A block and bagged-goods works loads heavy layers onto pallets, two shifts a day, with a forklift and two people at each line. It needs a four-axis palletizing robot arm that lifts a whole layer, carries it out and returns empty. The layer must stay level throughout, because nothing ties it together. If power fails, the load must stay where it is.

The arm stands in a dusty hall, inside a fence, on a concrete foundation with a pit 250 mm deep under its middle. A walkway passes behind it. The works supplies the gripper, and keeps the servo drives and the stop circuit in its own cabinet. Its fitters have hand tools and a 3 t crane. They must be able to change a motor or a cable without taking the arm off its anchors.

This is a middle-priced machine: cost matters, but downtime costs more. The maker is a small foundry and machine shop. It has no boring mill; large pieces go on a gantry router that takes only light cuts.

| Need | Target or limit |
|---|---|
| Yearly volume | 40 |
| Payload, gripper included | 600 kg at any reach |
| Reach, swivel axis to tool axis | 3,219 mm |
| Speed | 85°/s swivel and arm, 195°/s tool |
| Turning range | swivel 320° in all, tool 300° each way |
| Swing behind the swivel axis | at most 1,300 mm |
| Mass, in one lift | at most 3,000 kg |
| Tool face | ISO 9409-1, size 200, M12 |
| Gripper services | air at 6 bar, 24 V 2 A, field bus |
| Supply | 400 V three-phase, 15 kW average |
| Protection | IP54 |

The designer's answer:

**What 600 kg at 3.2 m asks**

The payload alone tilts the machine with 600 × 9.81 × 3.22 = 19 kN m. About the swivel axis its inertia is 600 × 3.22² = 6,200 kg m². I split the reach into 400 mm from swivel axis to shoulder, a lower arm of 1,250, an upper arm of 1,400, and 238 from wrist pivot to tool axis. With 155° between the arms, shoulder and wrist are 2,587 apart, so the reach is 3,225 mm.

The first choice is how to keep the layer level. A driven tilt axis at the wrist would have to hold 600 × 9.81 × 0.238 = 1.4 kN m, and every kilogram of its motor and reducer would cost 13.7 N m at the elbow. It could also tip the layer on a fault. Two parallelograms in series do the job with no motor. Rear rods of 1,250 run beside the lower arm to a pair of bell cranks on the elbow, and upper rods of 1,400 run from there to the wrist. The cranks and the wrist never tilt, so only the tool's turning needs a drive out there.

The second choice is where the elbow motor goes. On the elbow it would be carried by the shoulder. I put it on the shoulder line, facing the shoulder's own drive. It turns a lever, and a drive rod passes the motion up to the upper arm's tail.

**Getting the torque under 8 kN m**

The shoulder and elbow drives are alike: a 210:1 cycloidal reducer rated at 8,000 N m, 20,000 peak, with a 48 N m frameless motor on its axis. At 85°/s the motor turns at 85/6 × 210 = 2,975 rpm, just inside its 3,000.

At the elbow the payload alone asks 600 × 9.81 × 1.4 = 8.2 kN m, which is already too much. With arm and wrist I estimate 10.6. A larger reducer would widen the whole shoulder, so I run the lever out behind the drive rod's pin and bolt on two steel counterweights. They weigh 132 kg each, with their centre 0.98 m behind the shoulder, and give back 2 × 132 × 9.81 × 0.98 = 2.5 kN m. With the lever's own weight that leaves about 7.4 kN m. The margin is thin.

At the shoulder I estimate 14.7 kN m at full lean. Counterweights there would load the swivel, so I use two pulling cylinders backed by gas. With a 46 bore and a 28 rod the oil works on 1,046 mm². At 120 bar, arm upright, each pulls 12.6 kN; at 185 bar, arm level, 19.4 kN. The line of pull then passes 316 mm from the shoulder, so the pair gives 12.2 kN m. Steel coil springs lose on length. For the same rise in pull over 514 mm their rate is 13 N/mm, so at 19.4 kN they would be stretched 1.46 m, more than the whole distance between the pins.

The swivel has a 36 N m servo motor, a 24:72 gear pair and a hollow 70:1 reducer, again 210:1, rated at 6,000 N m. Its 15,000 N m peak brings the payload alone to 85°/s in 0.6 s at full reach; the arm's own inertia makes that longer. The tool axis uses 100:1 and a 9 N m motor for 700 N m, and 195°/s needs 3,250 of its 3,300 rpm.

**The tail, the lever and the drive rod**

The upper arm's tail is 585 long. With the lower arm leaning 45° back, the rod's end reaches 484 + 585 + 70 = 1,139 mm behind the swivel axis. A tail of 800 would ease the rod but reach 1,354, over the walkway limit. The price is force. At 155° between the arms the lever arm is only 585 × sin 26° = 256 mm, since the tail is set 1° off the arm's line, so the rod pulls about 41 kN.

That pull lies in the robot's middle plane, while the lever's hub lies about 136 to one side. I therefore make hub and crank deep across the robot, with a cored slot between a tie and a strut. A 120 × 180 × 46 spherical roller bearing between lever and lower arm supports the hub's free side. Eighteen M16 screws on a 230 circle hold each link to its reducer. At peak torque each passes 20,000/(18 × 0.115) = 9.7 kN by friction.

**Castings that a router can finish**

At 40 a year, sand casting suits the links: patterns are cheap, and cores give hollow sections. Carousel, arms, lever and drive rod are ductile iron; the base is grey cast iron. Cranks, levelling rods and wrist frame are A356, because they ride on the arm. The forms have 1 to 1.5° of draft outside and 3 mm of stock on most machined faces.

Without a boring mill, facing bores must come from two set-ups. The carousel carries faced pads beside each reducer seat. Near pads and near seat are cut together; the piece then lies on those pads, centred by that seat, while the far seat is bored. The large reducers have 0.12 mm of play in their pilots, and a diamond pin clocks each link that is screwed to one.

The passive forks at elbow, wrist and drive rod share one scheme. A ground shaft is held by locking assemblies in two flanged bushes, and the inner link turns on a pair of tapered roller bearings. A shim under each bush's flange sets their preload, so the castings' widths may vary by a few tenths.

**Ten lines through a turning column**

Four power cables, four feedback cables, an air hose and a tool cable come in at a connector plate at the base's rear. They hang in a free loop of 1,100 mm, which takes the swivel's twist at about 165° a metre, and rise through the hollow reducer. A strip anchors the fixed end and hangs 200 mm into the pit. The wrist's four lines run inside both arms and come out short of the wrist, with slack at each joint. A rotary union with slip rings passes air, 24 V and bus to the gripper.

**Building and servicing it**

The base stands on trestles while the carousel is screwed on from below. The near reducer goes in, then lower arm and lever together, then the far reducer. Covers, motors, drive rod and upper arm follow, then balancers, wrist, levelling rods and counterweights. Each shoulder motor is a cartridge: with its brake housing off, four M8 screws release it while the reducer stays clamped. A 260 × 110 hatch in the base reaches the cable loop with the robot on its anchors.

**Check against the brief**

Three changes named below, the service struts, the further travel stops and the balancers' pressure switches, are still missing from the model that follows, and it can't be released without them.

- Payload: elbow about 7.4 of 8.0 kN m, shoulder, after the balancers, about 2.5 at full lean and about 5 leaning back. The shoulder's is met by estimate. The elbow's isn't shown, because my estimates may be out by more than the 0.6 kN m in hand: its moment must be worked out from the castings' true masses, and the counterweights enlarged if it comes out higher. Heating over a full working cycle is to be tested.
- Reach: met, 3,225 mm for 3,219.
- Speed: met by gearing, with under 2% in hand on all axes.
- Turning range: met, swivel ±180° for 320° in all, tool ±360° for ±300°.
- Swing behind: met, about 1,140 mm of 1,300.
- Mass: met. I budget 2,500 kg of the 3,000 allowed, since my estimates for the whole robot add up to about 2,470.
- Level load: met by the parallelograms while the controller keeps its limits. Missed if it fails, until the further stops are worked out.
- Power failure: each arm brake holds 100 × 210 = 21 kN m at the joint, against at most about 8.6 of load, even with one balancer empty. Met at standstill; for a stop from full speed, the brakes' heat and the shock on the reducers must be worked out.
- Tool face: met, M12 on a 200 circle, rim 250, bore 125. Gripper services: air and 24 V met, since the union takes 10 bar and has eight rings of 2 A; the works' field bus is to be tested over the six rings left.
- Supply: 400 V met. The motors could draw far more than 15 kW together, so the average is to be tested.
- IP54: to be tested.
- Service on the anchors: met for the cable loop. Missed for the two shoulder motors: their brakes come off with them, and a prop under the arm won't hold it, since level and empty it is lifted by 12.2 − (14.7 − 0.6 × 9.81 × 1.25) = 4.9 kN m. Adjustable struts, pinned at both ends, must tie lower arm and lever to the carousel; their size is to be worked out, and they cost bosses on three castings. The tool motor comes out downward with its reducer. Lifting the swivel motor out past the arm, and drawing a new wrist line through both arms, are to be tested.
- Two shifts a day: not shown. The lives of reducers and bearings, and the castings' fatigue, must be worked out.
- Foundation: the strip takes 200 of the pit's 250 mm. The pull on the eight M24 anchors is still to be calculated.
- Volume: suits the process. Cost: not costed.

The weak spots are my own trades. If one balancer loses its gas, the shoulder needs about 8.6 kN m fully loaded, above its rating. Gauges alone don't prevent that, so it stays open: each balancer needs a pressure switch that stops the robot, and the works must be asked to take its signal into the stop circuit. The controller must keep the arms between 45° and 155° apart, or a parallelogram folds flat. The levelling parallelograms fold too, if the lower arm leans too far back or the upper arm rises too far. A fault there could drop or tip the layer, so buffered stops must end the travel just outside the controller's limits: between lever and lower arm, and on the carousel against the lower arm's backward lean and the lever's downward swing; the blow they put on all three castings is to be worked out. At the wrist pivot, 360 mm of cable spans a gap that takes up to 335.

design.py (build123d, millimetres) builds the pieces and their assembly, and ends with product, the parts list, where each made piece names the folder of its shop programs. Its other words: bodies: what moves as one, the first standing still; joins: how the copies of a body hold; joints: a tree, each at 0 in the pose drawn; loops: pins that close a linkage; couples: gears, screws, belts and cables; springs: their two ends; cables: drawn only; order: each copy with the way it comes from, and how far; show: about six seconds of the product at work; stands: false if it is held, hung or bolted down; mounted: what a wall, door or bench holds; yearly: how many are made in a year; spec: the ratings, loads, sizes and flows of such a product; drives: what moves each axis; tools: tool points with their payload; unit: two parts of one bought reducer or screw. Part 1 of 5:

FILE: design.py
"""Four-axis heavy palletizing robot: 600 kg, 3,219 mm reach, two parallelogram chains, counterweight and twin balancers.

Links are drawn lying flat: x forward, y up, z across the robot toward its near side, which is also the pull of their patterns."""
import functools
import math
from collections import defaultdict, namedtuple

from build123d import *


# ---------------------------------------------------------------- axes and links
SHOULDER_X, SHOULDER_Z = 400, 975
LOWER_ARM, UPPER_ARM = 1250, 1400
TOOL_X, TOOL_DROP = 238, 182              # the tool face, from the wrist pivot
TAIL, TAIL_RISE = 585, 1                  # lever and tail: length, degrees above level
CRANK_REAR, CRANK_FRONT = (-430, 200), (590, 415)
BALANCER_FOOT, BALANCER_HEAD = (-172, 335), (-188, 1255)      # from the shoulder
CRANK_MID, HOST = 366, 64                 # middle of a crank; thickness of every boss that holds a rod pin
EYE_GAP, EYE_LIP = 3, 5                   # between boss and rod eye; the shoulder behind an eye's bearing
UNIT_WIDTH = 44                           # of the double-row bearings

# ---------------------------------------------------------------- shop standards
DRAFT, POCKET_DRAFT, STOCK = 1.5, 3, 3
PLAY, WIDE_PLAY = 0.05, 0.12              # taken off a pilot or spigot; off that of a large reducer in its casting
FINE_PLAY = 0.03                          # the mean play of the pilots that centre a motor on its reducer: a transition fit, which its screws draw home
SLIDING, PRESS = 0.05, 0.02               # off a shaft that slides in; on the radius of one that is pressed
LEAD_IN = 1
ZERO_PIN = 8                              # a pin through two reamed holes sets each axis to zero, in the pose as drawn
DIAMOND_PLAY = 0.1                        # off the head of a diamond pin, which clocks a piece about its pilot or dowel and floats 0.2 toward it
DIAMOND_PINS = {"8x20": (8, 10, 10), "8x40": (8, 15, 25), "12x24": (12, 16, 8), "12x30": (12, 15, 15)}      # diameter, lengths of shank and head
FLOAT = 1                                 # axial room behind a bearing that only supports
PITCH = {4: 0.7, 5: 0.8, 6: 1, 8: 1.25, 10: 1.5, 12: 1.75, 16: 2, 20: 2.5}
CLEARANCE = {4: 4.5, 5: 5.5, 6: 6.6, 8: 9, 10: 11, 12: 13.5, 16: 17.5, 20: 22}
COUNTERBORE = {4: 8, 5: 10, 6: 11, 8: 15, 10: 18, 12: 20, 16: 26, 20: 40}
HEAD = {4: 7, 5: 8.5, 6: 10, 8: 13, 10: 16, 12: 18, 16: 24, 20: 30}      # ISO 4762
HEX_KEY = {4: 3, 5: 4, 6: 5, 8: 6, 10: 8, 12: 10, 16: 14, 20: 17}
UP = (Align.CENTER, Align.CENTER, Align.MIN)

Boss = namedtuple("Boss", "x y r")                                        # a circle that an outline runs round
Holes = namedtuple("Holes", "plane points d depth kind pitch pilot sink lead")
Seat = namedtuple("Seat", "plane point face steps groove lead", defaults=(None, 5))      # lead: the height of the rough face
Pad = namedtuple("Pad", "plane point size lead", defaults=(7,))
Band = namedtuple("Band", "plane point bore face lead", defaults=(4,))
Fork = namedtuple("Fork", "shaft bearing width cone cup seal sleeve body flange thick circle screw count lock lock_width lock_screw hub face")
Eye = namedtuple("Eye", "bore bearing width groove clip nut unit lip", defaults=(UNIT_WIDTH, EYE_LIP))
Pin = namedtuple("Pin", "eye shank flange circle count")

# fork pivots: a shaft locked in two flanged bushes, and a pair of tapered roller bearings in the inner link
ELBOW_PIVOT = Fork(shaft=70, bearing=125, width=26.25, cone=24, cup=21, seal=12, sleeve=90, body=122, flange=160, thick=10, circle=142, screw=10, count=12, lock=110, lock_width=28, lock_screw=10, hub=92, face=138)
WRIST_PIVOT = Fork(shaft=55, bearing=100, width=22.75, cone=21, cup=18, seal=10, sleeve=70, body=100, flange=140, thick=14, circle=120, screw=8, count=14, lock=85, lock_width=24, lock_screw=8, hub=92, face=222)
ROD_PIVOT = Fork(shaft=40, bearing=68, width=19, cone=19, cup=14.5, seal=8, sleeve=50, body=78, flange=116, thick=12, circle=97, screw=8, count=6, lock=65, lock_width=20, lock_screw=6, hub=32, face=72)
# rod eyes and their pins
REAR_EYE = Eye(bore=40, bearing=80, width=70, groove=(83.5, 2.65), clip=2.5, nut=(58, 9))
UPPER_EYE = Eye(bore=50, bearing=90, width=72, groove=(93.5, 3.15), clip=3, nut=(70, 11))
BALANCER_EYE = REAR_EYE._replace(width=66)
HEAD_EYE = BALANCER_EYE._replace(unit=28, lip=19)         # a spherical roller bearing on the piston rod's axis lets the overhung pin tilt
REAR_PIN = Pin(REAR_EYE, shank=56, flange=100, circle=80, count=6)
CRANK_PIN = Pin(UPPER_EYE, shank=70, flange=134, circle=112, count=12)
HORN_PIN = Pin(UPPER_EYE, shank=70, flange=120, circle=100, count=12)
BALANCER_PIN = Pin(BALANCER_EYE, shank=60, flange=104, circle=84, count=12)
PIN_FLANGE = 13


# ---------------------------------------------------------------- sketch and feature helpers
def polar(r, angle, centre=(0, 0)):
    return centre[0] + r * math.cos(math.radians(angle)), centre[1] + r * math.sin(math.radians(angle))


def circle_of(d, count, centre=(0, 0), start=0):
    return [polar(d / 2, start + 360 * k / count, centre) for k in range(count)]


def outline(*nodes):
    """A face whose rim runs anticlockwise round Boss circles and through (x, y, fillet radius) corners."""
    centres = [Vector(n[0], n[1]) for n in nodes]
    radii = [n.r if isinstance(n, Boss) else 0 for n in nodes]
    runs = []
    for k in range(len(nodes)):
        j = (k + 1) % len(nodes)
        span = centres[j] - centres[k]
        out = span.normalized().rotate(Axis.Z, -math.degrees(math.acos((radii[k] - radii[j]) / span.length)))
        runs.append([centres[k] + out * radii[k], centres[j] + out * radii[j]])
    ways = [(b - a).normalized() for a, b in runs]
    for k, node in enumerate(nodes):
        if not radii[k]:
            back = node[2] * math.tan(math.radians(ways[k - 1].get_angle(ways[k])) / 2)
            runs[k - 1][1], runs[k][0] = centres[k] - ways[k - 1] * back, centres[k] + ways[k] * back
    edges = []
    for k, (a, b) in enumerate(runs):
        if (a - runs[k - 1][1]).length > 1e-6:
            edges.append(Edge.make_tangent_arc(runs[k - 1][1], ways[k - 1], a))
        edges.append(Edge.make_line(a, b))
    return Face(Wire(edges))


def rectangle(size, r, centre=(0, 0)):
    return outline(*((centre[0] + i * size[0] / 2, centre[1] + j * size[1] / 2, r) for i, j in ((-1, -1), (1, -1), (1, 1), (-1, 1))))


def disc(d, centre=(0, 0)):
    return Face(Wire.make_circle(d / 2, Plane((*centre, 0))))


def half_section(profile):
    """The face that is revolved about z: (radius, z) corners, or (radius, z, chamfer)."""
    return Face(Wire.make_polygon([(r, 0, z) for r, z in chamfered(profile)]))


def chamfered(profile):
    points = []
    for k, (r, z, *size) in enumerate(profile):
        if size:
            for other in (profile[k - 1], profile[(k + 1) % len(profile)]):
                way = Vector(other[0] - r, other[1] - z).normalized() * size[0]
                points.append((r + way.X, z + way.Y))
        else:
            points.append((r, z))
    return points


def turned(profile):
    with BuildPart() as piece:
        revolve(half_section(profile), Axis.Z)
    return piece.part


def slab(face, top, edge=0, bottom=0, draft=DRAFT):
    """A drafted extrusion from bottom up to top, with its upper edges rounded."""
    with BuildPart() as piece:
        extrude(face, top - bottom, taper=draft)
        if edge:
            fillet(piece.faces().sort_by(Axis.Z)[-1].edges(), edge)
    return Pos(0, 0, bottom) * piece.part


def pocket(face, mouth, floor, edge=6):
    """The room of a cast pocket whose outline at the mouth is face."""
    return Pos(0, 0, mouth) * slab(face, mouth - floor, edge, draft=POCKET_DRAFT).mirror(Plane.XY)


def round_boss(centre, r, bottom, top, edge=0):
    """A drafted boss of radius r at its top."""
    with BuildPart() as piece:
        Cone(r + (top - bottom) * math.tan(math.radians(DRAFT)), r, top - bottom, align=UP)
        if edge:
            fillet(piece.edges().filter_by(GeomType.CIRCLE).sort_by(Axis.Z)[-1], edge)
    return Pos(*centre, bottom) * piece.part


def lying_boss(origin, way, pull, r, length):
    """A boss that lies in the parting: its end is a shallow roof, length away at the rim, so that it leaves the sand."""
    ridge = length + r * math.tan(math.radians(DRAFT))
    with BuildPart() as piece:
        extrude(Face(Wire.make_polygon([(-2 * r, 0, 0), (2 * r, 0, 0), (2 * r, 0, 2 * length - ridge), (0, 0, ridge), (-2 * r, 0, 2 * length - ridge)])), 2 * r, both=True)
        Cylinder(r, 2 * ridge, align=UP, mode=Mode.INTERSECT)
    return Plane(origin, x_dir=pull, z_dir=way).location * piece.part


def both_sides(*shapes, about=Plane.XY):
    return [*shapes, *(shape.mirror(about) for shape in shapes)]


def near(z):
    return Plane.XY.offset(z)


def far(z):
    """The face at -z, seen from that side: its y runs downward."""
    return Plane((0, 0, -z), x_dir=(1, 0, 0), z_dir=(0, 0, -1))


def swung(points, angle):
    return [tuple(Vector(point).rotate(Axis.Z, angle))[:2] for point in points]


def flipped(points):
    return [(x, -y) for x, y in points]


def drilled(plane, points, d, depth, sink=None, lead=0):
    """Plain holes; sink is (diameter, depth) of a counterbore, and lead how far rough metal may stand above the plane."""
    return Holes(plane, points, d, depth, "drill", 0, depth, sink, lead)


def cleared(plane, points, size, depth, sunk=0, lead=0):
    return drilled(plane, points, CLEARANCE[size], depth, (COUNTERBORE[size], sunk) if sunk else None, lead)


def reamed(plane, points, d, depth, lead=0):
    return Holes(plane, points, d, depth, "ream", 0, depth, None, lead)


def tapped(plane, points, size, depth, pilot=0, pitch=0, sink=None, lead=0):
    pitch = pitch or PITCH[size]
    return Holes(plane, points, size, depth, "tap", pitch, max(pilot, depth + 2 * pitch), sink, lead)


def tapped_through(plane, points, size, thick, pitch=0, **more):
    return tapped(plane, points, size, thick + 2.5 * (pitch or PITCH[size]), pitch=pitch, **more)


def pilot_size(holes):
    return {"tap": round(holes.d - holes.pitch + 1e-3, 1), "ream": holes.d - 0.2, "drill": holes.d}[holes.kind]


def from_both_sides(z, feature, points, *sizes, **more):
    return [feature(near(z), points, *sizes, **more), feature(far(z), flipped(points), *sizes, **more)]


def seats_both_sides(z, point, *sizes, **more):
    return [Seat(near(z), point, *sizes, **more), Seat(far(z), (point[0], -point[1]), *sizes, **more)]


def hole_cutter(holes, run_out):
    """With run_out, a blind thread up to M12 ends in the cone that the lead of its tap leaves."""
    r, core, top = holes.d / 2, pilot_size(holes) / 2, holes.lead
    mouth = [(holes.sink[0] / 2, top), (holes.sink[0] / 2, -holes.sink[1]), (r, -holes.sink[1])] if holes.sink else [(r, top)]
    below = [(core, -depth) for depth in sorted({holes.depth, holes.pilot})] if core < r else []
    tapers = run_out and holes.d <= 12 and holes.kind == "tap" and holes.pilot == holes.depth + 2 * holes.pitch
    end = [(r, 0.5 - holes.depth), below[-1]] if tapers else [(r, -holes.depth), *below]
    return turned([(0, top), *mouth, *end, (0, -holes.pilot - 0.6 * core)])


def seat_cutter(seat):
    points, level = [(0, seat.lead), (seat.face / 2, seat.lead), (seat.face / 2, 0)], 0
    for k, (d, depth) in enumerate(seat.steps):
        points.append((d / 2, -level) if k else (d / 2, 0, LEAD_IN))
        if seat.groove and not k:
            size, start, width = seat.groove
            points += [(d / 2, -start), (size / 2, -start), (size / 2, -start - width), (d / 2, -start - width)]
        points.append((d / 2, -depth))
        level = depth
    return turned([*points, (0, -level)])


def face_cutter(feature):
    if isinstance(feature, Seat):
        return seat_cutter(feature)
    if isinstance(feature, Band):
        return turned([(feature.bore / 2, 0), (feature.face / 2, 0), (feature.face / 2, feature.lead), (feature.bore / 2, feature.lead)])
    return Solid.make_box(*feature.size, feature.lead, Plane((-feature.size[0] / 2, -feature.size[1] / 2, 0)))


def machine(features, run_out=False):
    """Cuts a table of faced pads and bands, bored seats and holes from the piece that is being built."""
    faces = [f.plane.location * Pos(*f.point) * face_cutter(f) for f in features if not isinstance(f, Holes)]
    holes = [f.plane.location * Pos(*point) * cutter for f in features if isinstance(f, Holes) for cutter in [hole_cutter(f, run_out)] for point in f.points]
    for cutters in (faces, holes):
        if cutters:
            add(cutters, mode=Mode.SUBTRACT)


def hub_seats(pivot, point):
    """In the inner link of a fork: seal and bearing cup from each side, on a shoulder."""
    deep = pivot.seal + pivot.width + 1
    return seats_both_sides(pivot.hub, point, pivot.flange + 12, [(pivot.bearing, deep), (pivot.bearing - 10, pivot.hub + 1)])


def fork_seats(pivot, point, boss, plate):
    """In the outer link of a fork: a bore and a circle of tapped holes for each bush."""
    return [*seats_both_sides(pivot.face, point, 2 * boss + 6, [(pivot.body, plate + 2)]),
            *from_both_sides(pivot.face, tapped, circle_of(pivot.circle, pivot.count, point, 180 / pivot.count), pivot.screw, 2.25 * pivot.screw)]


def pin_holes(pin, plane, point):
    return tapped(plane, circle_of(pin.circle, pin.count, point), 8, 20)


def eye_seats(eye, outer, inner, point, boss):
    """A rod's eye: the bearing goes in from the outer face, against a lip, and a circlip holds it."""
    deep = eye.width - eye.lip
    groove = (eye.groove[0], deep - eye.unit - eye.groove[1], eye.groove[1])
    return [Seat(outer, point, 2 * boss + 6, [(eye.bearing, deep)], groove), Seat(inner, (point[0], -point[1]), 2 * boss + 6, [(eye.bearing - 12, eye.lip + 1)])]


# ---------------------------------------------------------------- base
BASE_TOP, BASE_PARTING, BASE_SOLE, CEILING = 335, 108, 4, 286
SKIRT_R, FOOT_CIRCLE, FOOT_R, FOOT_SPREAD, FOOT_TOP = 455, 1170, 48, 15, 136
HORN_TIP, HORN_THICK, HORN_EYE = 732, 20, 650
ANCHOR_HOLE, ANCHOR_SEAT = 30, 50         # M24 anchors
SWIVEL_PILOT, SWIVEL_CIRCLE, SWIVEL_SCREWS = 440, 496, 32
SWIVEL_ZERO = polar(254, 180 + 180 / SWIVEL_SCREWS)       # the diamond pin of the reducer's case; the zero pin goes in above it
FOOT_ANGLES = [45 + 90 * k + side * FOOT_SPREAD for k in range(4) for side in (-1, 1)]
FEET = [polar(FOOT_CIRCLE / 2, angle) for angle in FOOT_ANGLES]
BASE_CROWN = [(0, BASE_TOP + STOCK), (269, BASE_TOP + STOCK), (272, 318), (440, 190), (480, 165), (530, 149), (590, FOOT_TOP + 5), (700, FOOT_TOP), (700, -20), (0, -20)]
LEG_ARCH = [(457, -20), (460, 34), (512, 34), (552, 0), (552, -20)]
BASE_ROOM = [(0, -40), (426, -40), (428, BASE_SOLE), (428, 150), (408, 186), (268, CEILING), (217, CEILING), (214, 380), (0, 380)]
PORT_FACE, PORT_Z, PORT_PLATE, PORT_WINDOW = 464, 64, (250, 104), (206, 76)      # the connector plate at the rear
PORT_PLANE = Plane((-PORT_FACE, 0, PORT_Z), x_dir=(0, -1, 0), z_dir=(-1, 0, 0))
PORT_SCREWS = [(x * (PORT_PLATE[0] / 2 - 10), y * (PORT_PLATE[1] / 2 - 12)) for x in (-1, 1) for y in (-1, 1)]
# A hatch in the far side reaches the cable loop, its clamp and the carousel's screws while the robot stays on its anchors
HATCH_Z, HATCH_COVER, HATCH_WINDOW, HATCH_THICK = 82, (304, 144), (260, 110), 4
HATCH_PLANE = Plane((0, PORT_FACE, HATCH_Z), x_dir=(-1, 0, 0), z_dir=(0, 1, 0))
HATCH_SCREWS = [(x * (HATCH_COVER[0] / 2 - 10), y * (HATCH_COVER[1] / 2 - 8)) for x in (-1, 0, 1) for y in (-1, 1)]
OPENINGS = [(PORT_PLANE, PORT_PLATE, PORT_WINDOW), (HATCH_PLANE, HATCH_COVER, HATCH_WINDOW)]
EARTH_AT, EARTH_SEAT = polar(345, -86), 254
ANCHOR_SCREWS, ANCHOR_ANGLE = (229, 251), 180 / SWIVEL_SCREWS                    # for the cable anchor
BASE_FEATURES = [
    Seat(near(BASE_TOP), (0, 0), 550, [(SWIVEL_PILOT, 52)]),
    *[Seat(far(0), foot, 2 * FOOT_R, []) for foot in FEET],
    *[Pad(plane, (0, 0), (size[0] + 30, size[1] + 12)) for plane, size, _ in OPENINGS],
    tapped(near(BASE_TOP), circle_of(SWIVEL_CIRCLE, SWIVEL_SCREWS), 12, 31),
    reamed(near(BASE_TOP), [SWIVEL_ZERO], ZERO_PIN, 22),
    *[Seat(near(FOOT_TOP), foot, ANCHOR_SEAT, [], lead=12) for foot in FEET],
    drilled(near(BASE_PARTING + HORN_THICK / 2), circle_of(2 * HORN_EYE, 4, start=45), 50, HORN_THICK + 2),
    drilled(near(BASE_PARTING + HORN_THICK / 2), circle_of(2 * (HORN_EYE - 62), 4, start=45), 8, HORN_THICK + 2),
    tapped(PORT_PLANE, PORT_SCREWS, 6, 14), tapped(HATCH_PLANE, HATCH_SCREWS, 6, 14),
    Seat(near(EARTH_SEAT), EARTH_AT, 26, [], lead=20), tapped(near(EARTH_SEAT), [EARTH_AT], 8, 18),
    tapped(far(-CEILING), [polar(r, -ANCHOR_ANGLE) for r in ANCHOR_SCREWS], 8, 18, lead=1)]


def wall_pad(plane, size, back, front):
    """On an upright plane of the base, from back to front of it, drafted both ways from the parting."""
    face = Plane((0, 0, 0), x_dir=plane.z_dir) * rectangle((front - back, size[0]), 8, (PORT_FACE + (front + back) / 2, 0))
    top, bottom = plane.origin.Z + size[1] / 2, plane.origin.Z - size[1] / 2
    return [slab(face, top, 0, BASE_PARTING), slab(face, 2 * BASE_PARTING - bottom, 0, BASE_PARTING).mirror(Plane.XY.offset(BASE_PARTING))]


@functools.cache
def base_form():
    nodes = []
    for k in range(4):
        middle = 45 + 90 * k
        nodes += [(*polar(SKIRT_R + 2, middle - 21.5), 20), Boss(*FEET[2 * k], FOOT_R), (*polar(515, middle), 70), Boss(*FEET[2 * k + 1], FOOT_R), (*polar(SKIRT_R + 2, middle + 21.5), 20), Boss(0, 0, SKIRT_R)]
    plan = outline(*nodes)
    horn = outline((425, -105, 10), (575, -135, 30), Boss(HORN_TIP - 22, 0, 22), (575, 135, 30), (425, 105, 10))
    parting = Plane.XY.offset(BASE_PARTING)
    with BuildPart() as form:
        add(slab(plan, BASE_TOP + 20, bottom=BASE_PARTING))
        revolve(half_section(BASE_CROWN), Axis.Z, mode=Mode.INTERSECT)
        add(slab(plan, 2 * BASE_PARTING - BASE_SOLE, 14, BASE_PARTING).mirror(parting))
        revolve(half_section(LEG_ARCH), Axis.Z, mode=Mode.SUBTRACT)
        add([piece.rotate(Axis.Z, 45 + 90 * k) for k in range(4) for piece in both_sides(slab(horn, BASE_PARTING + HORN_THICK / 2, 5, BASE_PARTING), about=parting)])
        for plane, size, _ in OPENINGS:
            add(wall_pad(plane, (size[0] + 12, size[1] + 8), -64, STOCK + 3))
        add([round_boss(foot, FOOT_R - 18, -10, STOCK).mirror(Plane.XY) for foot in FEET])
    return form.part


@functools.cache
def base_cores():
    """The bell, with a pocket into each pair of feet and the windows of connector plate and hatch; the anchor holes."""
    plan = outline((370, -126, 10), (522, -161, 14), (546, -100, 14), (476, 0, 95), (546, 100, 14), (522, 161, 14), (370, 126, 10))
    tunnel = [slab(plan, 116, 8, BASE_SOLE), slab(plan, 40, 0, -BASE_SOLE).mirror(Plane.XY)]
    r = ANCHOR_HOLE / 2
    anchor_hole = turned([(0, -40), (r - 2, -40), (r, 0), (r, FOOT_TOP), (r - 2, 180), (0, 180)])
    with BuildPart() as bell:
        revolve(half_section(BASE_ROOM), Axis.Z)
        add([half.rotate(Axis.Z, 45 + 90 * k) for half in tunnel for k in range(4)])
        for plane, _, window in OPENINGS:
            with BuildSketch(plane.offset(8)):
                RectangleRounded(*window, 16)
            extrude(amount=-90)
    return [bell.part, *(Pos(*foot) * anchor_hole for foot in FEET)]


def make_base():
    with BuildPart() as base:
        add(base_form())
        add(base_cores(), mode=Mode.SUBTRACT)
        machine(BASE_FEATURES)
    return base.part


# ---------------------------------------------------------------- carousel, drawn about the shoulder
SWIVEL_TOP, FLOOR_TOP, MOTOR_SEAT = 437, 490, 500         # heights above the feet: reducer output, inner floor, motor 1
CHEEK_IN, CHEEK_OUT, CHEEK_SEAT, CHEEK_WEB, PAD_FACE, LUG_FACE = 176, 236, 240, 194, 254, 222
RING_R, LUG_R, FLANGE_R, LEDGE = 209, 78, 290, -208
SHOULDER_PILOT, SHOULDER_CIRCLE, SHOULDER_PLACES = 335, 366, 36
OUTPUT_D, OUTPUT_CIRCLE, OUTPUT_PILOT, COLLAR_R = 472, 350, 8, 244               # the pilot is that deep, in a collar under the flange
GEAR_MODULE, PINION_TEETH, WHEEL_TEETH, MOTOR_ANGLE = 3, 24, 72, -32
MOTOR_AT = polar(GEAR_MODULE * (PINION_TEETH + WHEEL_TEETH) / 2, MOTOR_ANGLE)
MOTOR_PILOT, MOTOR_CIRCLE = 130, 165                                             # IEC flange FF165
SWIVEL_TUBE, TUBE_SPIGOT, TUBE_BORE, GEAR_ROOM, GEAR_ROOM_R = 90, 85, 78, 474, 118
SHOULDER_ZERO, LEVER_ZERO = (-70, 215), (-205, -75)                              # zero pins of axes 2 and 3, through the far cheek
SWIVEL_OUTPUT_SCREWS = [polar(OUTPUT_CIRCLE / 2, MOTOR_ANGLE + group + step) for group in (60, 180, 300) for step in range(-30, 31, 12)]
SWIVEL_DOWEL = polar(215, 180)
BELLY_FLOOR, GREASE_PORTS, FLOOR_CLAMP = 492, (polar(105, -100), polar(85, 135)), (190, 110)    # nipple and breather of the gear room, cable clamp
# New grease falls on the teeth near the mesh; the old leaves across the room by a plug in the far rim, and the reducer by a plug in its case
GREASE_OUTLET = Plane((-SHOULDER_X, 449 - SHOULDER_Z, 1 - FLANGE_R), x_dir=(1, 0, 0), z_dir=(0, 0, -1))
DRIVE_ANGLE = -123.5                                                             # the way that the angular housings point
DRIVE_CABLE_HOLE = polar(250, DRIVE_ANGLE - 7)
RING_PLACES = circle_of(SHOULDER_CIRCLE, SHOULDER_PLACES, start=-6 - DRIVE_ANGLE)
RING_SMALL = RING_PLACES[::9]
RING_SCREWS = [p for p in RING_PLACES if p not in RING_SMALL]
BRACKET_SCREWS = [(-72, -475), (0, -475), (72, -475), (-72, -230), (72, -230)]   # from the rear rod's pin
BRACKET_DOWELS = [(-72, -350), (72, -350)]
BRACKET_FOOT, BRACKET_FOOT_AT = (190, 300), (0, -350)
CHEEK = [(-520, -500, 10), (-260, -500, 10), (96, LEDGE - 4, 40), Boss(0, 0, RING_R), (-52, 218, 40), Boss(*BALANCER_FOOT, LUG_R), (-520, -15, 80)]
CHEEK_POCKETS = [
    [(-425, 6, 36), (-212, 6, 12), (-168, 142, 150), (-92, 196, 12), (-188, 305, 52)],
    [(-322, -46, 14), (-326, -112, 14), (-258, -160, 14), (-212, -46, 14)],
    [(-460, -312, 12), (-460, -512, 36), (-212, -236, 14), (-262, -178, 14), (-324, -136, 12), (-324, -312, 10)],
    [(-402, -464, 12), (-322, -460, 80), (-120, -318, 12), (-196, -246, 12)],
    [(-115, -318, 12), (10, -228, 32), (-70, -202, 60), (-140, -170, 12), (-184, -240, 12)]]
CHEEK_WINDOW, CHEEK_WINDOW_R = (-408, -354), 40
CHEEK_PADS = [[(-527, -332), (-483, -332)], [(-578, -446), (-520, -446), (-549, -388)], [(-254, -455), (-220, -428)], [(-75, -344), (-31, -344)]]
CHEEK_DRAINS = [(-245, 30), (-190, 262), (-268, -130), (-432, -436), (-335, -438), (-118, -285)]
# The pads are faced with the reducer's seat of their side, and are the datum from which the other seat is bored in line with it
PAD_SPANS = [[(min(values), max(values)) for values in zip(*points)] for points in CHEEK_PADS]


def level(height, way=-1):
    """A level plane of the carousel on axis 1. Seen from below its y is the robot's -y; from above, the robot's y."""
    return Plane((-SHOULDER_X, height - SHOULDER_Z, 0), x_dir=(1, 0, 0), z_dir=(0, way, 0))


def from_anchor(points):
    return [(CRANK_REAR[0] + x, CRANK_REAR[1] + y) for x, y in points]


CAROUSEL_FEATURES = [
    *seats_both_sides(CHEEK_SEAT, (0, 0), 406, [(SHOULDER_PILOT, 66)], lead=3.5),
    *seats_both_sides(LUG_FACE, BALANCER_FOOT, 164, [(BALANCER_PIN.shank, 50)], lead=16),
    Pad(near(CHEEK_SEAT), from_anchor([BRACKET_FOOT_AT])[0], (BRACKET_FOOT[0] + 10, BRACKET_FOOT[1] + 10), lead=3.5),
    Pad(far(CHEEK_SEAT), flipped(from_anchor([BRACKET_FOOT_AT]))[0], (BRACKET_FOOT[0] + 10, BRACKET_FOOT[1] + 10), lead=3.5),
    *[Pad(plane, (sum(xs) / 2, way * sum(ys) / 2), (xs[1] - xs[0] + 38, ys[1] - ys[0] + 38), lead=STOCK) for plane, way in ((near(PAD_FACE), 1), (far(PAD_FACE), -1)) for xs, ys in PAD_SPANS],
    Seat(GREASE_OUTLET, (0, 0), 26, [], lead=2),
    Seat(level(SWIVEL_TOP - OUTPUT_PILOT), (0, 0), 2 * COLLAR_R + 2, [(OUTPUT_D, OUTPUT_PILOT)], lead=10),
    Seat(level(GEAR_ROOM), (0, 0), 2 * GEAR_ROOM_R - 4, [(TUBE_SPIGOT, 12), (TUBE_BORE, 22)], lead=4),
    Seat(level(SWIVEL_TOP), flipped([MOTOR_AT])[0], MOTOR_PILOT + 4, [(MOTOR_PILOT, MOTOR_SEAT - SWIVEL_TOP + 5)], lead=1),
    Seat(level(MOTOR_SEAT, 1), MOTOR_AT, 204, [], lead=5),
    tapped(near(CHEEK_SEAT), swung(RING_SCREWS, DRIVE_ANGLE), 12, 31), tapped(far(CHEEK_SEAT), swung(RING_SCREWS, -DRIVE_ANGLE), 12, 31),
    pin_holes(BALANCER_PIN, near(LUG_FACE), BALANCER_FOOT), pin_holes(BALANCER_PIN, far(LUG_FACE), flipped([BALANCER_FOOT])[0]),
    *from_both_sides(CHEEK_SEAT, tapped, from_anchor(BRACKET_SCREWS), 20, 36),
    *from_both_sides(CHEEK_SEAT, reamed, from_anchor(BRACKET_DOWELS), 8, 16),
    *from_both_sides(PAD_FACE, tapped, [*CHEEK_PADS[1], *CHEEK_PADS[2], *CHEEK_PADS[3]], 12, 18),
    *from_both_sides(PAD_FACE, tapped, CHEEK_PADS[0], 10, 18),
    tapped(GREASE_OUTLET, [(0, 0)], 20, 17, pitch=1.5), drilled(GREASE_OUTLET.offset(-16), [(0, 0)], 14, FLANGE_R - GEAR_ROOM_R - 14),
    *from_both_sides(CHEEK_WEB, drilled, CHEEK_DRAINS, 8, CHEEK_WEB - CHEEK_IN + 1),
    tapped(level(SWIVEL_TOP), flipped(SWIVEL_OUTPUT_SCREWS), 16, 32),
    reamed(level(SWIVEL_TOP), [SWIVEL_DOWEL], 12, 16),
    reamed(level(SWIVEL_TOP - OUTPUT_PILOT), flipped([SWIVEL_ZERO]), ZERO_PIN, 62, lead=2),
    reamed(far(CHEEK_OUT), flipped([SHOULDER_ZERO, LEVER_ZERO]), ZERO_PIN, CHEEK_OUT - CHEEK_IN + 2, lead=1),
    drilled(level(SWIVEL_TOP - 8), [polar(268, 152), polar(268, 208), (253, 0)], 8, 66, lead=2),      # for the transport lock
    tapped(level(MOTOR_SEAT, 1), circle_of(MOTOR_CIRCLE, 4, MOTOR_AT, 45), 10, 20),
    tapped(level(BELLY_FLOOR, 1), GREASE_PORTS, 10, 12, pilot=24, pitch=1, lead=1), tapped(level(BELLY_FLOOR, 1), [FLOOR_CLAMP], 6, 16, lead=1)]


def belly(low, high):
    """A ruled loft between two level rounded rectangles, each (height, rear, front, half width, corner radius)."""
    crown = lambda half: half * math.tan(math.radians(DRAFT))
    with BuildPart() as piece:
        loft([level(height, 1) * outline((rear, -half, r), (front - crown(half), -half, r), (front, 0, 0), (front - crown(half), half, r), (rear, half, r))
              for height, rear, front, half, r in (low, high)], ruled=True)
    return piece.part


def pad_outline(points, r):
    return outline(*(Boss(*p, r) for p in points))


@functools.cache
def carousel_form():
    sole = SWIVEL_TOP - SHOULDER_Z - 10
    with BuildPart() as flange:
        add(level(0, 1).location * turned([(0, 420), (FLANGE_R, 420), (FLANGE_R, 460), (FLANGE_R - 3, 467), (FLANGE_R - 9, 472), (232, 498), (0, 504)]))
        for side in (1, -1):
            split(bisect_by=Plane((0, sole, 0), z_dir=(0, 1, -side * math.tan(math.radians(1)))))
    foot = rectangle((BRACKET_FOOT[0] + 4, BRACKET_FOOT[1] + 4), 24, from_anchor([BRACKET_FOOT_AT])[0])
    with BuildPart() as form:
        add(both_sides(slab(outline(*CHEEK), CHEEK_OUT, 5)))
        add(belly((470, -262, 278, 248, 236), (SHOULDER_Z + LEDGE, 150, SHOULDER_X + 100, 228, 24)))
        add([flange.part, lying_boss(level(SWIVEL_TOP).origin, (0, -1, 0), (0, 0, 1), COLLAR_R, OUTPUT_PILOT + 1.5)])
        add(both_sides(*(pocket(outline(*corners), CHEEK_OUT + 14, CHEEK_WEB, 8) for corners in CHEEK_POCKETS)), mode=Mode.SUBTRACT)
        add(both_sides(round_boss((0, 0), 198, CHEEK_OUT - 6, CHEEK_SEAT + STOCK), slab(foot, CHEEK_SEAT + STOCK, 0, CHEEK_IN - 6)))
        add(both_sides(*(slab(pad_outline(points, 18), PAD_FACE + STOCK, 0, CHEEK_IN - 6 if k != 3 else 120) for k, points in enumerate(CHEEK_PADS))))
        add(both_sides(Pos(*CHEEK_WINDOW, CHEEK_WEB) * turned([(0, -2), (CHEEK_WINDOW_R + 19, -2), (CHEEK_WINDOW_R + 9, 12), (0, 12)])))
    return form.part


@functools.cache
def carousel_cores():
    """The room between the cheeks with its print, and the gear room under the floor with the motor's hole."""
    floor = FLOOR_TOP - SHOULDER_Z
    gap = outline((-640, floor, 20), (-270, floor, 20), (20, LEDGE, 20), (270, LEDGE, 20), (270, 460, 60), (-640, 460, 60))
    with BuildPart() as room:
        add(both_sides(slab(gap, CHEEK_IN, 0, draft=1)))
        add(belly((BELLY_FLOOR, -100, 262, CHEEK_IN - 4, 110), (SHOULDER_Z + LEDGE + 6, -100, SHOULDER_X + 68, CHEEK_IN - 4, 30)))
        add(level(FLOOR_TOP - 2, 1).location * round_boss(MOTOR_AT, 98, 0, MOTOR_SEAT + STOCK - FLOOR_TOP + 2), mode=Mode.SUBTRACT)
        add(both_sides(slab(rectangle((140, 270), 30, from_anchor([BRACKET_FOOT_AT])[0]), CHEEK_IN + 14, 6, CHEEK_IN - 6)))
        add(both_sides(round_boss(CHEEK_WINDOW, CHEEK_WINDOW_R, CHEEK_IN - 10, CHEEK_WEB + 30), round_boss(DRIVE_CABLE_HOLE, 36, CHEEK_IN - 10, CHEEK_OUT + 30)))
    with BuildPart() as gear_room:
        add([lying_boss(level(GEAR_ROOM - STOCK).origin, (0, -1, 0), (0, 0, 1), GEAR_ROOM_R, 60), lying_boss(level(SWIVEL_TOP - STOCK - 2).origin, (0, -1, 0), (0, 0, 1), OUTPUT_D / 2 - STOCK, 50)])
        add(level(SWIVEL_TOP - 10, 1).location * round_boss(MOTOR_AT, MOTOR_PILOT / 2 - STOCK - 2, 0, MOTOR_SEAT + STOCK - SWIVEL_TOP + 10))
    return [room.part, gear_room.part]


def make_carousel():
    with BuildPart() as carousel:
        add(carousel_form())
        add(carousel_cores(), mode=Mode.SUBTRACT)
        machine(CAROUSEL_FEATURES, run_out=True)
    return carousel.part


# ---------------------------------------------------------------- anchor bracket of a rear rod, drawn about its pin, the sole on z = 0
BRACKET_PLATE, BRACKET_HALF, BRACKET_EYE_R = 30, 42, 62
BRACKET_IN = CRANK_MID - HOST // 2 - CHEEK_SEAT
BRACKET_ARM = [(-498, 6, 0), (-215, 6, 0), (-150, 78, 90), (-20, BRACKET_IN + 6, 14), (-20, BRACKET_IN + HOST - 6, 14), (-250, 168, 330), (-498, 36, 12)]      # (y, z, radius)
BRACKET_ROOM = [(-425, -45, 10), (-110, -45, 10), (-110, 128, 20), (-255, 132, 200), (-425, 40, 20)]
GUIDE_AT, GUIDE_SEAT = (0, -402), 110
SIDEWAYS = Plane.YZ.location
BRACKET_FEATURES = [
    Pad(far(0), (0, -BRACKET_FOOT_AT[1]), (BRACKET_FOOT[0] + 20, BRACKET_FOOT[1] + 20)),
    Seat(near(BRACKET_IN + HOST), (0, 0), 2 * BRACKET_EYE_R + 4, [(REAR_PIN.shank, HOST + 6)]),
    Seat(far(-BRACKET_IN), (0, 0), 2 * BRACKET_EYE_R + 4, []),
    *[Seat(near(BRACKET_PLATE), point, COUNTERBORE[20], [], lead=5 if point[0] else 32) for point in BRACKET_SCREWS],
    cleared(near(BRACKET_PLATE), BRACKET_SCREWS, 20, BRACKET_PLATE + 8),
    reamed(near(BRACKET_PLATE), BRACKET_DOWELS, 8, BRACKET_PLATE + 8, lead=5),
    pin_holes(REAR_PIN, far(-BRACKET_IN), (0, 0)),
    Seat(near(GUIDE_SEAT), GUIDE_AT, 52, []), tapped(near(GUIDE_SEAT), [GUIDE_AT], 12, 22)]


@functools.cache
def bracket_form():
    low, high = BRACKET_FOOT_AT[1] - BRACKET_FOOT[1] / 2, BRACKET_FOOT_AT[1] + BRACKET_FOOT[1] / 2
    plate = outline((low, -STOCK - 2.5, 4), (high, -STOCK - 2.5, 4), (high, BRACKET_PLATE + 4.5, 8), (low, BRACKET_PLATE + 4.5, 8))
    middle = (0, 0, BRACKET_IN + HOST / 2)
    with BuildPart() as foot:
        add([SIDEWAYS * half for half in both_sides(slab(plate, BRACKET_FOOT[0] / 2))])
        with BuildSketch(near(-10)), Locations(BRACKET_FOOT_AT):
            RectangleRounded(BRACKET_FOOT[0] + 2, BRACKET_FOOT[1] + 2, 24)
        extrude(amount=60, mode=Mode.INTERSECT)
    with BuildPart() as form:
        add([SIDEWAYS * half for half in both_sides(slab(outline(*((y, z, r or 8) for y, z, r in BRACKET_ARM)), BRACKET_HALF, 5))])
        add(foot.part)
        add([lying_boss(middle, (0, 0, way), (1, 0, 0), BRACKET_EYE_R, HOST / 2 + STOCK) for way in (1, -1)])
        add(lying_boss((*GUIDE_AT, 60), (0, 0, 1), (1, 0, 0), 24, GUIDE_SEAT + 2 - 60))
    return form.part


@functools.cache
def bracket_cores():
    relief = rectangle((36, 48), 4, (BRACKET_DOWELS[0][1], -15))      # across the sole, between its two pads
    with BuildPart() as room:
        add([SIDEWAYS * half for half in both_sides(slab(outline(*BRACKET_ROOM), BRACKET_HALF - 18, 6), slab(relief, BRACKET_FOOT[0] / 2 - 9))])
    return [room.part]


def make_anchor_bracket():
    with BuildPart() as bracket:
        add(bracket_form())
        add(bracket_cores(), mode=Mode.SUBTRACT)
        machine(BRACKET_FEATURES)
    return bracket.part


# ---------------------------------------------------------------- lower arm, drawn about the shoulder
LOWER_HALF, LOWER_WALL, DRUM_R, DRUM_NEAR, DRUM_RIM, FORK_GAP = 136, 14, 192, 160, 117, 97
DRUM_FAR, DRUM_WALL, LEVER_R = 102, 21, 160                                      # the lever's hub lies in a recess behind the drum's far rim
ELBOW = (0, LOWER_ARM)
DRIVE_CIRCLE, DRIVE_SCREWS, DRIVE_SPIGOT = 230, 18, 120                          # the reducers' outputs
DRIVE_PLACES = circle_of(DRIVE_CIRCLE, DRIVE_SCREWS)
DRIVE_DOWEL, DOWEL_OUT = (85, 0), DIAMOND_PINS["12x24"][2]                       # the pin clocks a link on its reducer, and stands that far out of the output
SUPPORT_BEARING, SUPPORT_BOSS, SUPPORT_PRESS = (120, 180, 46), 112, 0.07         # 23024; its seat takes 0.05 of the 0.12 clearance of class C3
ENTRY_ANGLE, ENTRY_D = -125, 60                                                  # where the cables enter the drum
LOWER_SIDE = [Boss(0, 0, DRUM_R), (212, 600, 2300), Boss(*ELBOW, 104), Boss(*BALANCER_HEAD, 68), (-60, 1092, 70), (-32, 600, 1900), (-104, 232, 300)]
LOWER_ROOM = [Boss(0, 0, DRUM_R - 20), (212 - LOWER_WALL, 600, 2300), (106, 1140, 12), (-48, 1140, 12), (-18, 598, 1900), (-88, 226, 300)]
LOWER_SLOT = [(-330, 1020, 10), (-30, 1020, 10), (10, 1132, 10), (170, 1132, 10), (170, 1400, 40), (-330, 1400, 40)]
LOWER_HOLES = [((27, 302), 43), ((55, 868), 28)]
LOWER_PADS = [[(4, 391), (84, 391)], [(9, 742), (89, 742)]]
LOWER_CLIPS = [(22, 1052), (52, 1052)]
LOWER_DIMPLE = [(-20, 1158, 8), (72, 1058, 8), (66, 1154, 8)]
STOP_LEAN, STOP_HEIGHT, STOP_SIDES = -1.9, 89, (116, -102)                       # the buffers sit on the drafted front face
LOWER_SLOT_AT, LOWER_BACK = 728, 42                                              # the slot in the front wall; a cable clamp stands behind it
BACK = Plane((-LOWER_BACK, LOWER_SLOT_AT, 0), x_dir=(0, 1, 0), z_dir=(-1, 0, 0))
FRONT = Plane((0, 0, 0), x_dir=(0, 1, 0), z_dir=(1, 0, 0))                       # its x runs up the arm, its y across
STOP_PLANES = [Plane(Vector(DRUM_R - abs(z) * math.tan(math.radians(DRAFT)), STOP_HEIGHT, z).rotate(Axis.Z, STOP_LEAN), x_dir=polar(1, 90 + STOP_LEAN),
                     z_dir=(*polar(1, STOP_LEAN), math.copysign(math.tan(math.radians(DRAFT)), z))) for z in STOP_SIDES]
LOWER_FEATURES = [
    Seat(near(DRUM_NEAR), (0, 0), 2 * DRUM_R, [(DRIVE_SPIGOT, 48)]),
    Seat(far(DRUM_FAR), (0, 0), 2 * SUPPORT_BOSS + 6, [SUPPORT_BEARING[1:], (SUPPORT_BEARING[1] - 12, SUPPORT_BEARING[2] + 11)]),
    *fork_seats(ELBOW_PIVOT, ELBOW, 86, ELBOW_PIVOT.face - FORK_GAP + 2),
    *seats_both_sides(ELBOW_PIVOT.face, BALANCER_HEAD, 120, [(BALANCER_PIN.shank, 50)]),
    tapped(near(DRUM_NEAR), DRIVE_PLACES, 16, 50), reamed(near(DRUM_NEAR), [DRIVE_DOWEL], 12, DOWEL_OUT + 3),
    reamed(far(DRUM_FAR - 1), flipped([SHOULDER_ZERO]), ZERO_PIN, 12, lead=1),
    pin_holes(BALANCER_PIN, near(ELBOW_PIVOT.face), BALANCER_HEAD), pin_holes(BALANCER_PIN, far(ELBOW_PIVOT.face), flipped([BALANCER_HEAD])[0]),
    *from_both_sides(LOWER_HALF + 3, tapped, LOWER_PADS[1], 8, 24),
    tapped(near(LOWER_HALF + 3), LOWER_PADS[0], 8, 24), tapped(far(LOWER_HALF + 3), flipped(LOWER_PADS[0]), 8, 38),
    *from_both_sides(LOWER_HALF, tapped, LOWER_CLIPS, 6, 10),
    *[tapped_through(plane, [(0, 0)], 10, 22, lead=1) for plane in STOP_PLANES],
    tapped(FRONT.offset(200), [(268, 92), (268, -92), (320, 0)], 6, 11, lead=4),
    tapped(FRONT.offset(138), [(1038, 104), (1038, -104)], 6, 10, lead=6), tapped(FRONT.offset(146), [(985, 104), (985, -104)], 6, 10, lead=6),
    tapped_through(BACK, [(0, 0)], 6, LOWER_WALL + 1, lead=2)]


def far_relief(wall=0):
    """Room for the lever on the arm's far side: a shallow dish, and the recess that the lever's hub sweeps."""
    depth, reach = DRUM_RIM - wall, 330 + wall
    swept = outline(Boss(0, 0, LEVER_R + 10 + wall), (2 * wall - 85, reach, 60), (-reach, reach, 20), (-reach, -reach, 20), (wall, -reach, 20))
    return [turned([(0, -depth), (330, -depth), (600, -depth - 34), (600, -220), (0, -220)]), pocket(swept, depth + 10, DRUM_FAR - 1 - wall).mirror(Plane.XY)]


@functools.cache
def lower_arm_form():
    with BuildPart() as form:
        add(both_sides(slab(outline(*LOWER_SIDE), LOWER_HALF, 14)))
        add(far_relief(), mode=Mode.SUBTRACT)
        add([round_boss((0, 0), DRUM_R - 7, 100, DRUM_NEAR + STOCK, 5), round_boss((0, 0), SUPPORT_BOSS, 90, DRUM_FAR + STOCK).mirror(Plane.XY)])
        add(both_sides(round_boss(ELBOW, 86, 110, ELBOW_PIVOT.face + STOCK), round_boss(BALANCER_HEAD, 55, 110, ELBOW_PIVOT.face + STOCK)))
        add(both_sides(*(slab(pad_outline(points, 13), LOWER_HALF + 3, 2, 112) for points in LOWER_PADS)))
        add(both_sides(pocket(outline(*LOWER_DIMPLE), LOWER_HALF + 1, LOWER_HALF - 22, 4)), mode=Mode.SUBTRACT)
    return form.part

@functools.cache
def lower_arm_cores():
    """One core: the hollow, the fork's slot and every opening, each run out as a print."""
    room = outline(*LOWER_ROOM)
    with BuildPart() as core:
        add(both_sides(slab(room, LOWER_HALF - LOWER_WALL, 8)))
        add(far_relief(DRUM_WALL), mode=Mode.SUBTRACT)
        add(round_boss((0, 0), SUPPORT_BOSS - 6, -DRUM_FAR, SUPPORT_BEARING[2] + 9 - DRUM_FAR, 4), mode=Mode.SUBTRACT)
        with Locations((0, 1225, 0)):
            Box(600, 400, 400, mode=Mode.SUBTRACT)
        with BuildPart():
            extrude(room, FORK_GAP - 3, both=True)
            with Locations((0, 1200, 0)):
                Box(600, 400, 400, mode=Mode.INTERSECT)
        add(both_sides(slab(outline(*LOWER_SLOT), FORK_GAP, 0)))
        add(both_sides(*(round_boss(centre, r, 80, LOWER_HALF + 30) for centre, r in LOWER_HOLES)))
        with BuildSketch(FRONT.offset(140)), Locations((LOWER_SLOT_AT, 0)):
            SlotOverall(100, 54)
        extrude(amount=80)
        opening = outline((150, -42, 12), (235, -42, 12), (235, 42, 12), (150, 42, 12))
        add([slab(opening, 100, 8).rotate(Axis.Z, -34), slab(opening, 32, 8).mirror(Plane.XY).rotate(Axis.Z, -34)])
        add(lying_boss((*polar(150, ENTRY_ANGLE), 0), (*polar(1, ENTRY_ANGLE), 0), (0, 0, 1), ENTRY_D / 2, 85))
    return [core.part]


def make_lower_arm():
    with BuildPart() as arm:
        add(lower_arm_form())
        add(lower_arm_cores(), mode=Mode.SUBTRACT)
        machine(LOWER_FEATURES)
    return arm.part


# ---------------------------------------------------------------- upper arm, drawn about the elbow
TAIL_PIN, WRIST = polar(TAIL, 180 - TAIL_RISE), (UPPER_ARM, 0)
UPPER_HALF, UPPER_WALL, HUB_R, NOSE_R, TAIL_R, TAIL_HALF = 90, 12, 105, 74, 58, 28
UPPER_SIDE = [Boss(*TAIL_PIN, TAIL_R), (-330, 46, 260), Boss(0, 0, HUB_R), (343, 148, 520), Boss(*WRIST, NOSE_R), (640, 283, 2300), (20, 299, 1700), (-480, 126, 300)]
UPPER_ROOM = [(-350, 56, 12), (-290, 44, 60), (-110, -26, 12), (84, -34, 12), (340, 164, 530), (1318, -38, 12), (1318, 79, 12), (638, 268, 2280), (22, 283, 1600), (-350, 144, 12)]
TAIL_TAPER = (-400, -50)                                  # the tail narrows between these two
UPPER_PADS = [[(301, 142), (301, 193), (301, 244)], [(556, 142), (556, 193), (556, 244)], [(955, 55), (969, 104), (983, 153)], [(1155, 1), (1169, 50), (1183, 99)]]
UPPER_PAD_FACE = UPPER_HALF + 2
UPPER_OVAL, UPPER_ROUND, UPPER_RECESS, UPPER_RECESS_D = (430, 210), (1107, 66), (1238, 31), 50
UPPER_FEATURES = [
    *hub_seats(ELBOW_PIVOT, (0, 0)), *hub_seats(WRIST_PIVOT, WRIST), *hub_seats(ROD_PIVOT, TAIL_PIN),
    *from_both_sides(UPPER_PAD_FACE, tapped, [point for points in UPPER_PADS for point in points], 6, 22),
    *seats_both_sides(UPPER_HALF - 5, UPPER_RECESS, UPPER_RECESS_D, [], lead=6), *from_both_sides(UPPER_HALF - 5, tapped_through, [UPPER_RECESS], 6, UPPER_WALL - 5)]


def tail_flank(wall=0):
    """What lies outside the tail's tapering side."""
    low, high = TAIL_HALF - wall, UPPER_HALF + 6 - wall
    with BuildPart() as flank:
        extrude(Plane.XZ * outline((-700, low, 0), (TAIL_TAPER[0], low, 500), (TAIL_TAPER[1] + 40, high, 0), (TAIL_TAPER[1] + 40, 150, 0), (-700, 150, 0)), 400, both=True)
    return flank.part


@functools.cache
def upper_arm_form():
    with BuildPart() as half:
        add(slab(outline(*UPPER_SIDE), UPPER_HALF, 20))
        add(tail_flank(), mode=Mode.SUBTRACT)
        add([round_boss((0, 0), 84, 20, ELBOW_PIVOT.hub + STOCK), round_boss(WRIST, NOSE_R - 6, 20, WRIST_PIVOT.hub + STOCK), round_boss(TAIL_PIN, TAIL_R - 4, 20, ROD_PIVOT.hub + STOCK)])
        add([slab(pad_outline(points[::2], 12), UPPER_PAD_FACE, 1.5, 72) for points in UPPER_PADS])
    with BuildPart() as form:
        add(both_sides(half.part))
    return form.part


@functools.cache
def upper_arm_cores():
    with BuildPart() as half:
        add(slab(outline(*UPPER_ROOM), UPPER_HALF - UPPER_WALL, 10))
        add(tail_flank(UPPER_WALL), mode=Mode.SUBTRACT)
        Cylinder(HUB_R - 19, 300, mode=Mode.SUBTRACT)
        add([slab(pad_outline([(UPPER_OVAL[0] - 15, UPPER_OVAL[1]), (UPPER_OVAL[0] + 15, UPPER_OVAL[1])], 33), 125, 0, 60), round_boss(UPPER_ROUND, 25, 60, 125)])
        add(slab(outline((-225, -80, 14), (-125, -80, 14), (-125, 60, 14), (-225, 60, 14)), 32, 8))      # cable entry
    with BuildPart() as core:
        add(both_sides(half.part))
    return [core.part]


def make_upper_arm():
    with BuildPart() as arm:
        add(upper_arm_form())
        add(upper_arm_cores(), mode=Mode.SUBTRACT)
        machine(UPPER_FEATURES)
    return arm.part


# ---------------------------------------------------------------- lever of axis 3, drawn about the shoulder with its pin on -x
LEVER_IN, LEVER_OUT, LEVER_HALF = DRUM_FAR + 4, 166, 28
LEVER_PLAN = [(175, -LEVER_OUT, 6), (175, 12 - LEVER_IN, 6), (-158, 12 - LEVER_IN, 10), (-440, LEVER_HALF, 70), (-1170, LEVER_HALF, 12), (-1170, -LEVER_HALF, 12), (-436, -LEVER_HALF, 90), (-285, -LEVER_OUT, 100)]      # (x, z, radius)
LEVER_SIDE = [Boss(0, 0, LEVER_R), (-196, LEVER_R, 60), (-256, 64, 50), (-420, 3, 100), (-500, 3, 40), (-566, 56, 50), (-1160, 56, 30), (-1160, -56, 30), (-680, -56, 300), (-430, -120, 500)]
LEVER_WALL, LEVER_LEANS = -218, (116, -8)                 # the crank's wall behind the drum; over 300 it leans back that far for the arm above, and for draft below
LEVER_SLOT = [(-268, -77, 16), Boss(-364, -46, 11), (-268, -144, 16)]      # cored through the crank, between a tie and a strut
STUDS, SMALL_STUDS = [(-1110, 0), (-968, 0), (-826, 0)], [(-1039, -8), (-897, 8)]
WEIGHT_IN, WEIGHT_THICK = 62, 100
LEVER_SHOULDER = DRUM_FAR + FLOAT
STUD_BOSSES = [*((stud, 31) for stud in STUDS), *(((x, 0), 22) for x, _ in SMALL_STUDS)]
LEVER_FEATURES = [
    Seat(far(DRUM_NEAR), (0, 0), 336, [(DRIVE_SPIGOT, 8), (80, DRUM_NEAR - LEVER_SHOULDER + SUPPORT_BEARING[2] + 6)], lead=LEVER_OUT - DRUM_NEAR + 1),
    *hub_seats(ROD_PIVOT, (-TAIL, 0)),
    *[seat for at, r in STUD_BOSSES for seat in seats_both_sides(WEIGHT_IN, at, 2 * r + 6, [])],
    tapped(far(DRUM_NEAR), DRIVE_PLACES, 16, 38), reamed(far(DRUM_NEAR), [DRIVE_DOWEL], 12, DOWEL_OUT + 3),
    reamed(far(LEVER_OUT), flipped(swung([LEVER_ZERO], TAIL_RISE)), ZERO_PIN, 16, lead=1),
    drilled(near(WEIGHT_IN), STUDS, CLEARANCE[20], 2 * WEIGHT_IN + 1),
    drilled(near(WEIGHT_IN), SMALL_STUDS, CLEARANCE[12], 2 * WEIGHT_IN + 1),
    tapped(near(30), [(-700, -42), (-770, -42)], 8, 16, pilot=61),
    drilled(far(LEVER_OUT), [(-168, -132), (-126, 126)], 9, LEVER_OUT - LEVER_IN + 2)]      # for the transport lock, in the corners, out of the line of the pull


@functools.cache
def lever_form():
    upright = Plane.XZ.location                          # the lever's pattern is drawn along y
    with BuildPart() as form:
        add([upright * half for half in both_sides(slab(outline(*LEVER_PLAN), LEVER_R + 5, draft=1))])
        extrude(outline(*LEVER_SIDE), 200, both=True, mode=Mode.INTERSECT)
        for lean, draft in zip(LEVER_LEANS, (-1, 1)):
            room = outline((LEVER_WALL + lean, -300, 20), (300, -300, 20), (300, 300, 20), (LEVER_WALL - lean, 300, 20))
            add(Pos(0, 0, -LEVER_IN) * Rot(draft, 0, 0) * slab(room, 0, 20, -100, draft=0).mirror(Plane.XY), mode=Mode.SUBTRACT)
        add([lying_boss((*at, 0), (0, 0, way), (0, 1, 0), r, face + STOCK) for way in (1, -1) for at, r, face in [((-TAIL, 0), TAIL_R, ROD_PIVOT.hub), *((*boss, WEIGHT_IN) for boss in STUD_BOSSES)]])
        add(lying_boss((0, 0, -140), (0, 0, 1), (0, 1, 0), 66, 140 - LEVER_SHOULDER + SUPPORT_BEARING[2] + STOCK))
    return form.part


def lever_core():
    with BuildPart() as core:
        add([Plane.XZ.location * half for half in both_sides(slab(outline(*LEVER_SLOT), LEVER_R + 20, draft=1))])
    return core.part


def make_lever():
    end = SUPPORT_BEARING[2] - LEVER_SHOULDER
    with BuildPart() as lever:
        add(lever_form())
        add(lever_core(), mode=Mode.SUBTRACT)
        revolve(half_section([(0, end), (SUPPORT_BEARING[0] / 2, end, LEAD_IN), (SUPPORT_BEARING[0] / 2, -LEVER_SHOULDER), (70, -LEVER_SHOULDER), (70, end + 8), (0, end + 8)]), Axis.Z, mode=Mode.SUBTRACT)
        machine(LEVER_FEATURES)
    return lever.part


# ---------------------------------------------------------------- drive rod, drawn about its lower pin
ROD_HALF, ROD_DEEP, ROD_END_R, ROD_GAP, ROD_WEB = 48, 56, 68, 35, 8
ROD_SLOTS = [[(-110, -110, 12), (110, -110, 12), (110, 90, 12), (-110, 350, 12)], [(-110, 1200, 12), (110, 1052, 12), (110, 1360, 12), (-110, 1360, 12)]]
ROD_POCKETS = [(296, 194, 458, 458), (478, 478, 788, 788), (808, 808, 1080, 1138)]      # heights of the corners, from the lower rear one round
DRIVE_ROD_FEATURES = [
    *fork_seats(ROD_PIVOT, (0, 0), ROD_END_R, ROD_PIVOT.face - ROD_GAP + 2), *fork_seats(ROD_PIVOT, (0, LOWER_ARM), ROD_END_R, ROD_PIVOT.face - ROD_GAP + 2),
    drilled(near(ROD_WEB), [(22, 260), (-22, 500), (22, 830)], 8, 2 * ROD_WEB + 1, lead=1)]      # drain holes


@functools.cache
def drive_rod_form():
    side = outline(Boss(0, 0, ROD_END_R + 2), (ROD_DEEP, 170, 400), (ROD_DEEP, LOWER_ARM - 170, 400), Boss(0, LOWER_ARM, ROD_END_R + 2), (-ROD_DEEP, LOWER_ARM - 170, 400), (-ROD_DEEP, 170, 400))
    top = ROD_PIVOT.face - 2
    waist = outline((85, top + 10, 0), (85, top, 0), (200, ROD_HALF, 150), (LOWER_ARM - 200, ROD_HALF, 150), (LOWER_ARM - 85, top, 0), (LOWER_ARM - 85, top + 10, 0))
    with BuildPart() as half:
        add(slab(side, top))
        extrude(Plane.YZ * waist, 100, both=True, mode=Mode.SUBTRACT)
        fillet(half.edges().filter_by(lambda e: e.center().Z > ROD_HALF - 1 and abs(e.center().X) > 40 or e.center().Z > top - 1 and abs(e.center().Y - LOWER_ARM / 2) > LOWER_ARM / 2), 5)
        add([round_boss((0, y), 60, top - 6, ROD_PIVOT.face + STOCK) for y in (0, LOWER_ARM)])
        add([pocket(outline(*((x, y, 16) for x, y in zip((-44, 44, 44, -44), heights))), top + 1, ROD_WEB, 8) for heights in ROD_POCKETS], mode=Mode.SUBTRACT)
    with BuildPart() as form:
        add(both_sides(half.part))
    return form.part


@functools.cache
def drive_rod_cores():
    cores = []
    for corners in ROD_SLOTS:
        with BuildPart() as slot:
            add(both_sides(slab(outline(*corners), ROD_GAP, 6)))
        cores.append(slot.part)
    return cores


def make_drive_rod():
    with BuildPart() as rod:
        add(drive_rod_form())
        add(drive_rod_cores(), mode=Mode.SUBTRACT)
        machine(DRIVE_ROD_FEATURES)
    return rod.part


# ---------------------------------------------------------------- bell crank, drawn about the elbow; both sides alike
CRANK_HALF, CRANK_WEB, CRANK_BEARING, CRANK_CAP_CIRCLE = 30, 8, 120, 144
CRANK_SIDE = [Boss(0, 0, 92), (298, 198, 1100), Boss(*CRANK_FRONT, 71), (60, 315, 2600), Boss(*CRANK_REAR, 59)]
CRANK_POCKETS = [
    [(-392, 134, 10), (-92, -36, 10), (-78, 44, 10), (-356, 180, 10)],
    [(-376, 243, 12), (-368, 204, 12), (-66, 56, 12), (-22, 86, 10), (-52, 286, 10), (-200, 262, 600)],
    [(-36, 292, 10), (-6, 88, 10), (34, 82, 10), (206, 344, 10), (70, 312, 600)],
    [(54, 70, 10), (90, 14, 12), (300, 212, 10), (224, 346, 10)],
    [(236, 356, 10), (316, 220, 12), (528, 346, 8)],
    [(296, 372, 8), (524, 358, 8), (520, 440, 8)]]
CRANK_CLIPS = [(-52, 297), (-31, 190), (-217, 118), (222, 357), (124, 211), (103, 12), (314, 204), (418, 360), (542, 344)]
CRANK_FEATURES = [
    Seat(near(HOST / 2), (0, 0), 176, [(CRANK_BEARING, HOST + 1)]), Seat(far(HOST / 2), (0, 0), 176, []),
    Seat(near(HOST / 2), CRANK_FRONT, 144, [(CRANK_PIN.shank, HOST + 1)]), Seat(far(HOST / 2), flipped([CRANK_FRONT])[0], 144, []),
    Seat(near(HOST / 2), CRANK_REAR, 120, [(REAR_PIN.shank, HOST + 1)]), Seat(far(HOST / 2), flipped([CRANK_REAR])[0], 120, []),
    *from_both_sides(HOST / 2, tapped, circle_of(CRANK_CAP_CIRCLE, 6, start=30), 6, 20),
    *[pin_holes(pin, plane, point) for pin, at in ((CRANK_PIN, CRANK_FRONT), (REAR_PIN, CRANK_REAR)) for plane, point in ((near(HOST / 2), at), (far(HOST / 2), flipped([at])[0]))],
    *from_both_sides(CRANK_HALF, tapped, CRANK_CLIPS, 6, 14, pilot=CRANK_HALF + 1)]


@functools.cache
def crank_form():
    with BuildPart() as half:
        add(slab(outline(*CRANK_SIDE), CRANK_HALF, 4))
        add([pocket(outline(*corners), CRANK_HALF + 1, CRANK_WEB, 5) for corners in CRANK_POCKETS], mode=Mode.SUBTRACT)
        add([round_boss(at, r, 2, HOST / 2 + STOCK) for at, r in (((0, 0), 83), (CRANK_FRONT, 68), (CRANK_REAR, 55))])
        add([round_boss(at, 9, 2, CRANK_HALF - 1) for at in CRANK_CLIPS])
    with BuildPart() as form:
        add(both_sides(half.part))
    return form.part


def make_bell_crank():
    with BuildPart() as crank:
        add(crank_form())
        machine(CRANK_FEATURES)
    return crank.part


# ---------------------------------------------------------------- levelling rods, drawn along x from one eye to the other
REAR_BAR, REAR_EYE_R = (76, 50), 53
REAR_CLIPS = [(x, y) for x in (225, 625, 1025) for y in (-20, 20)]
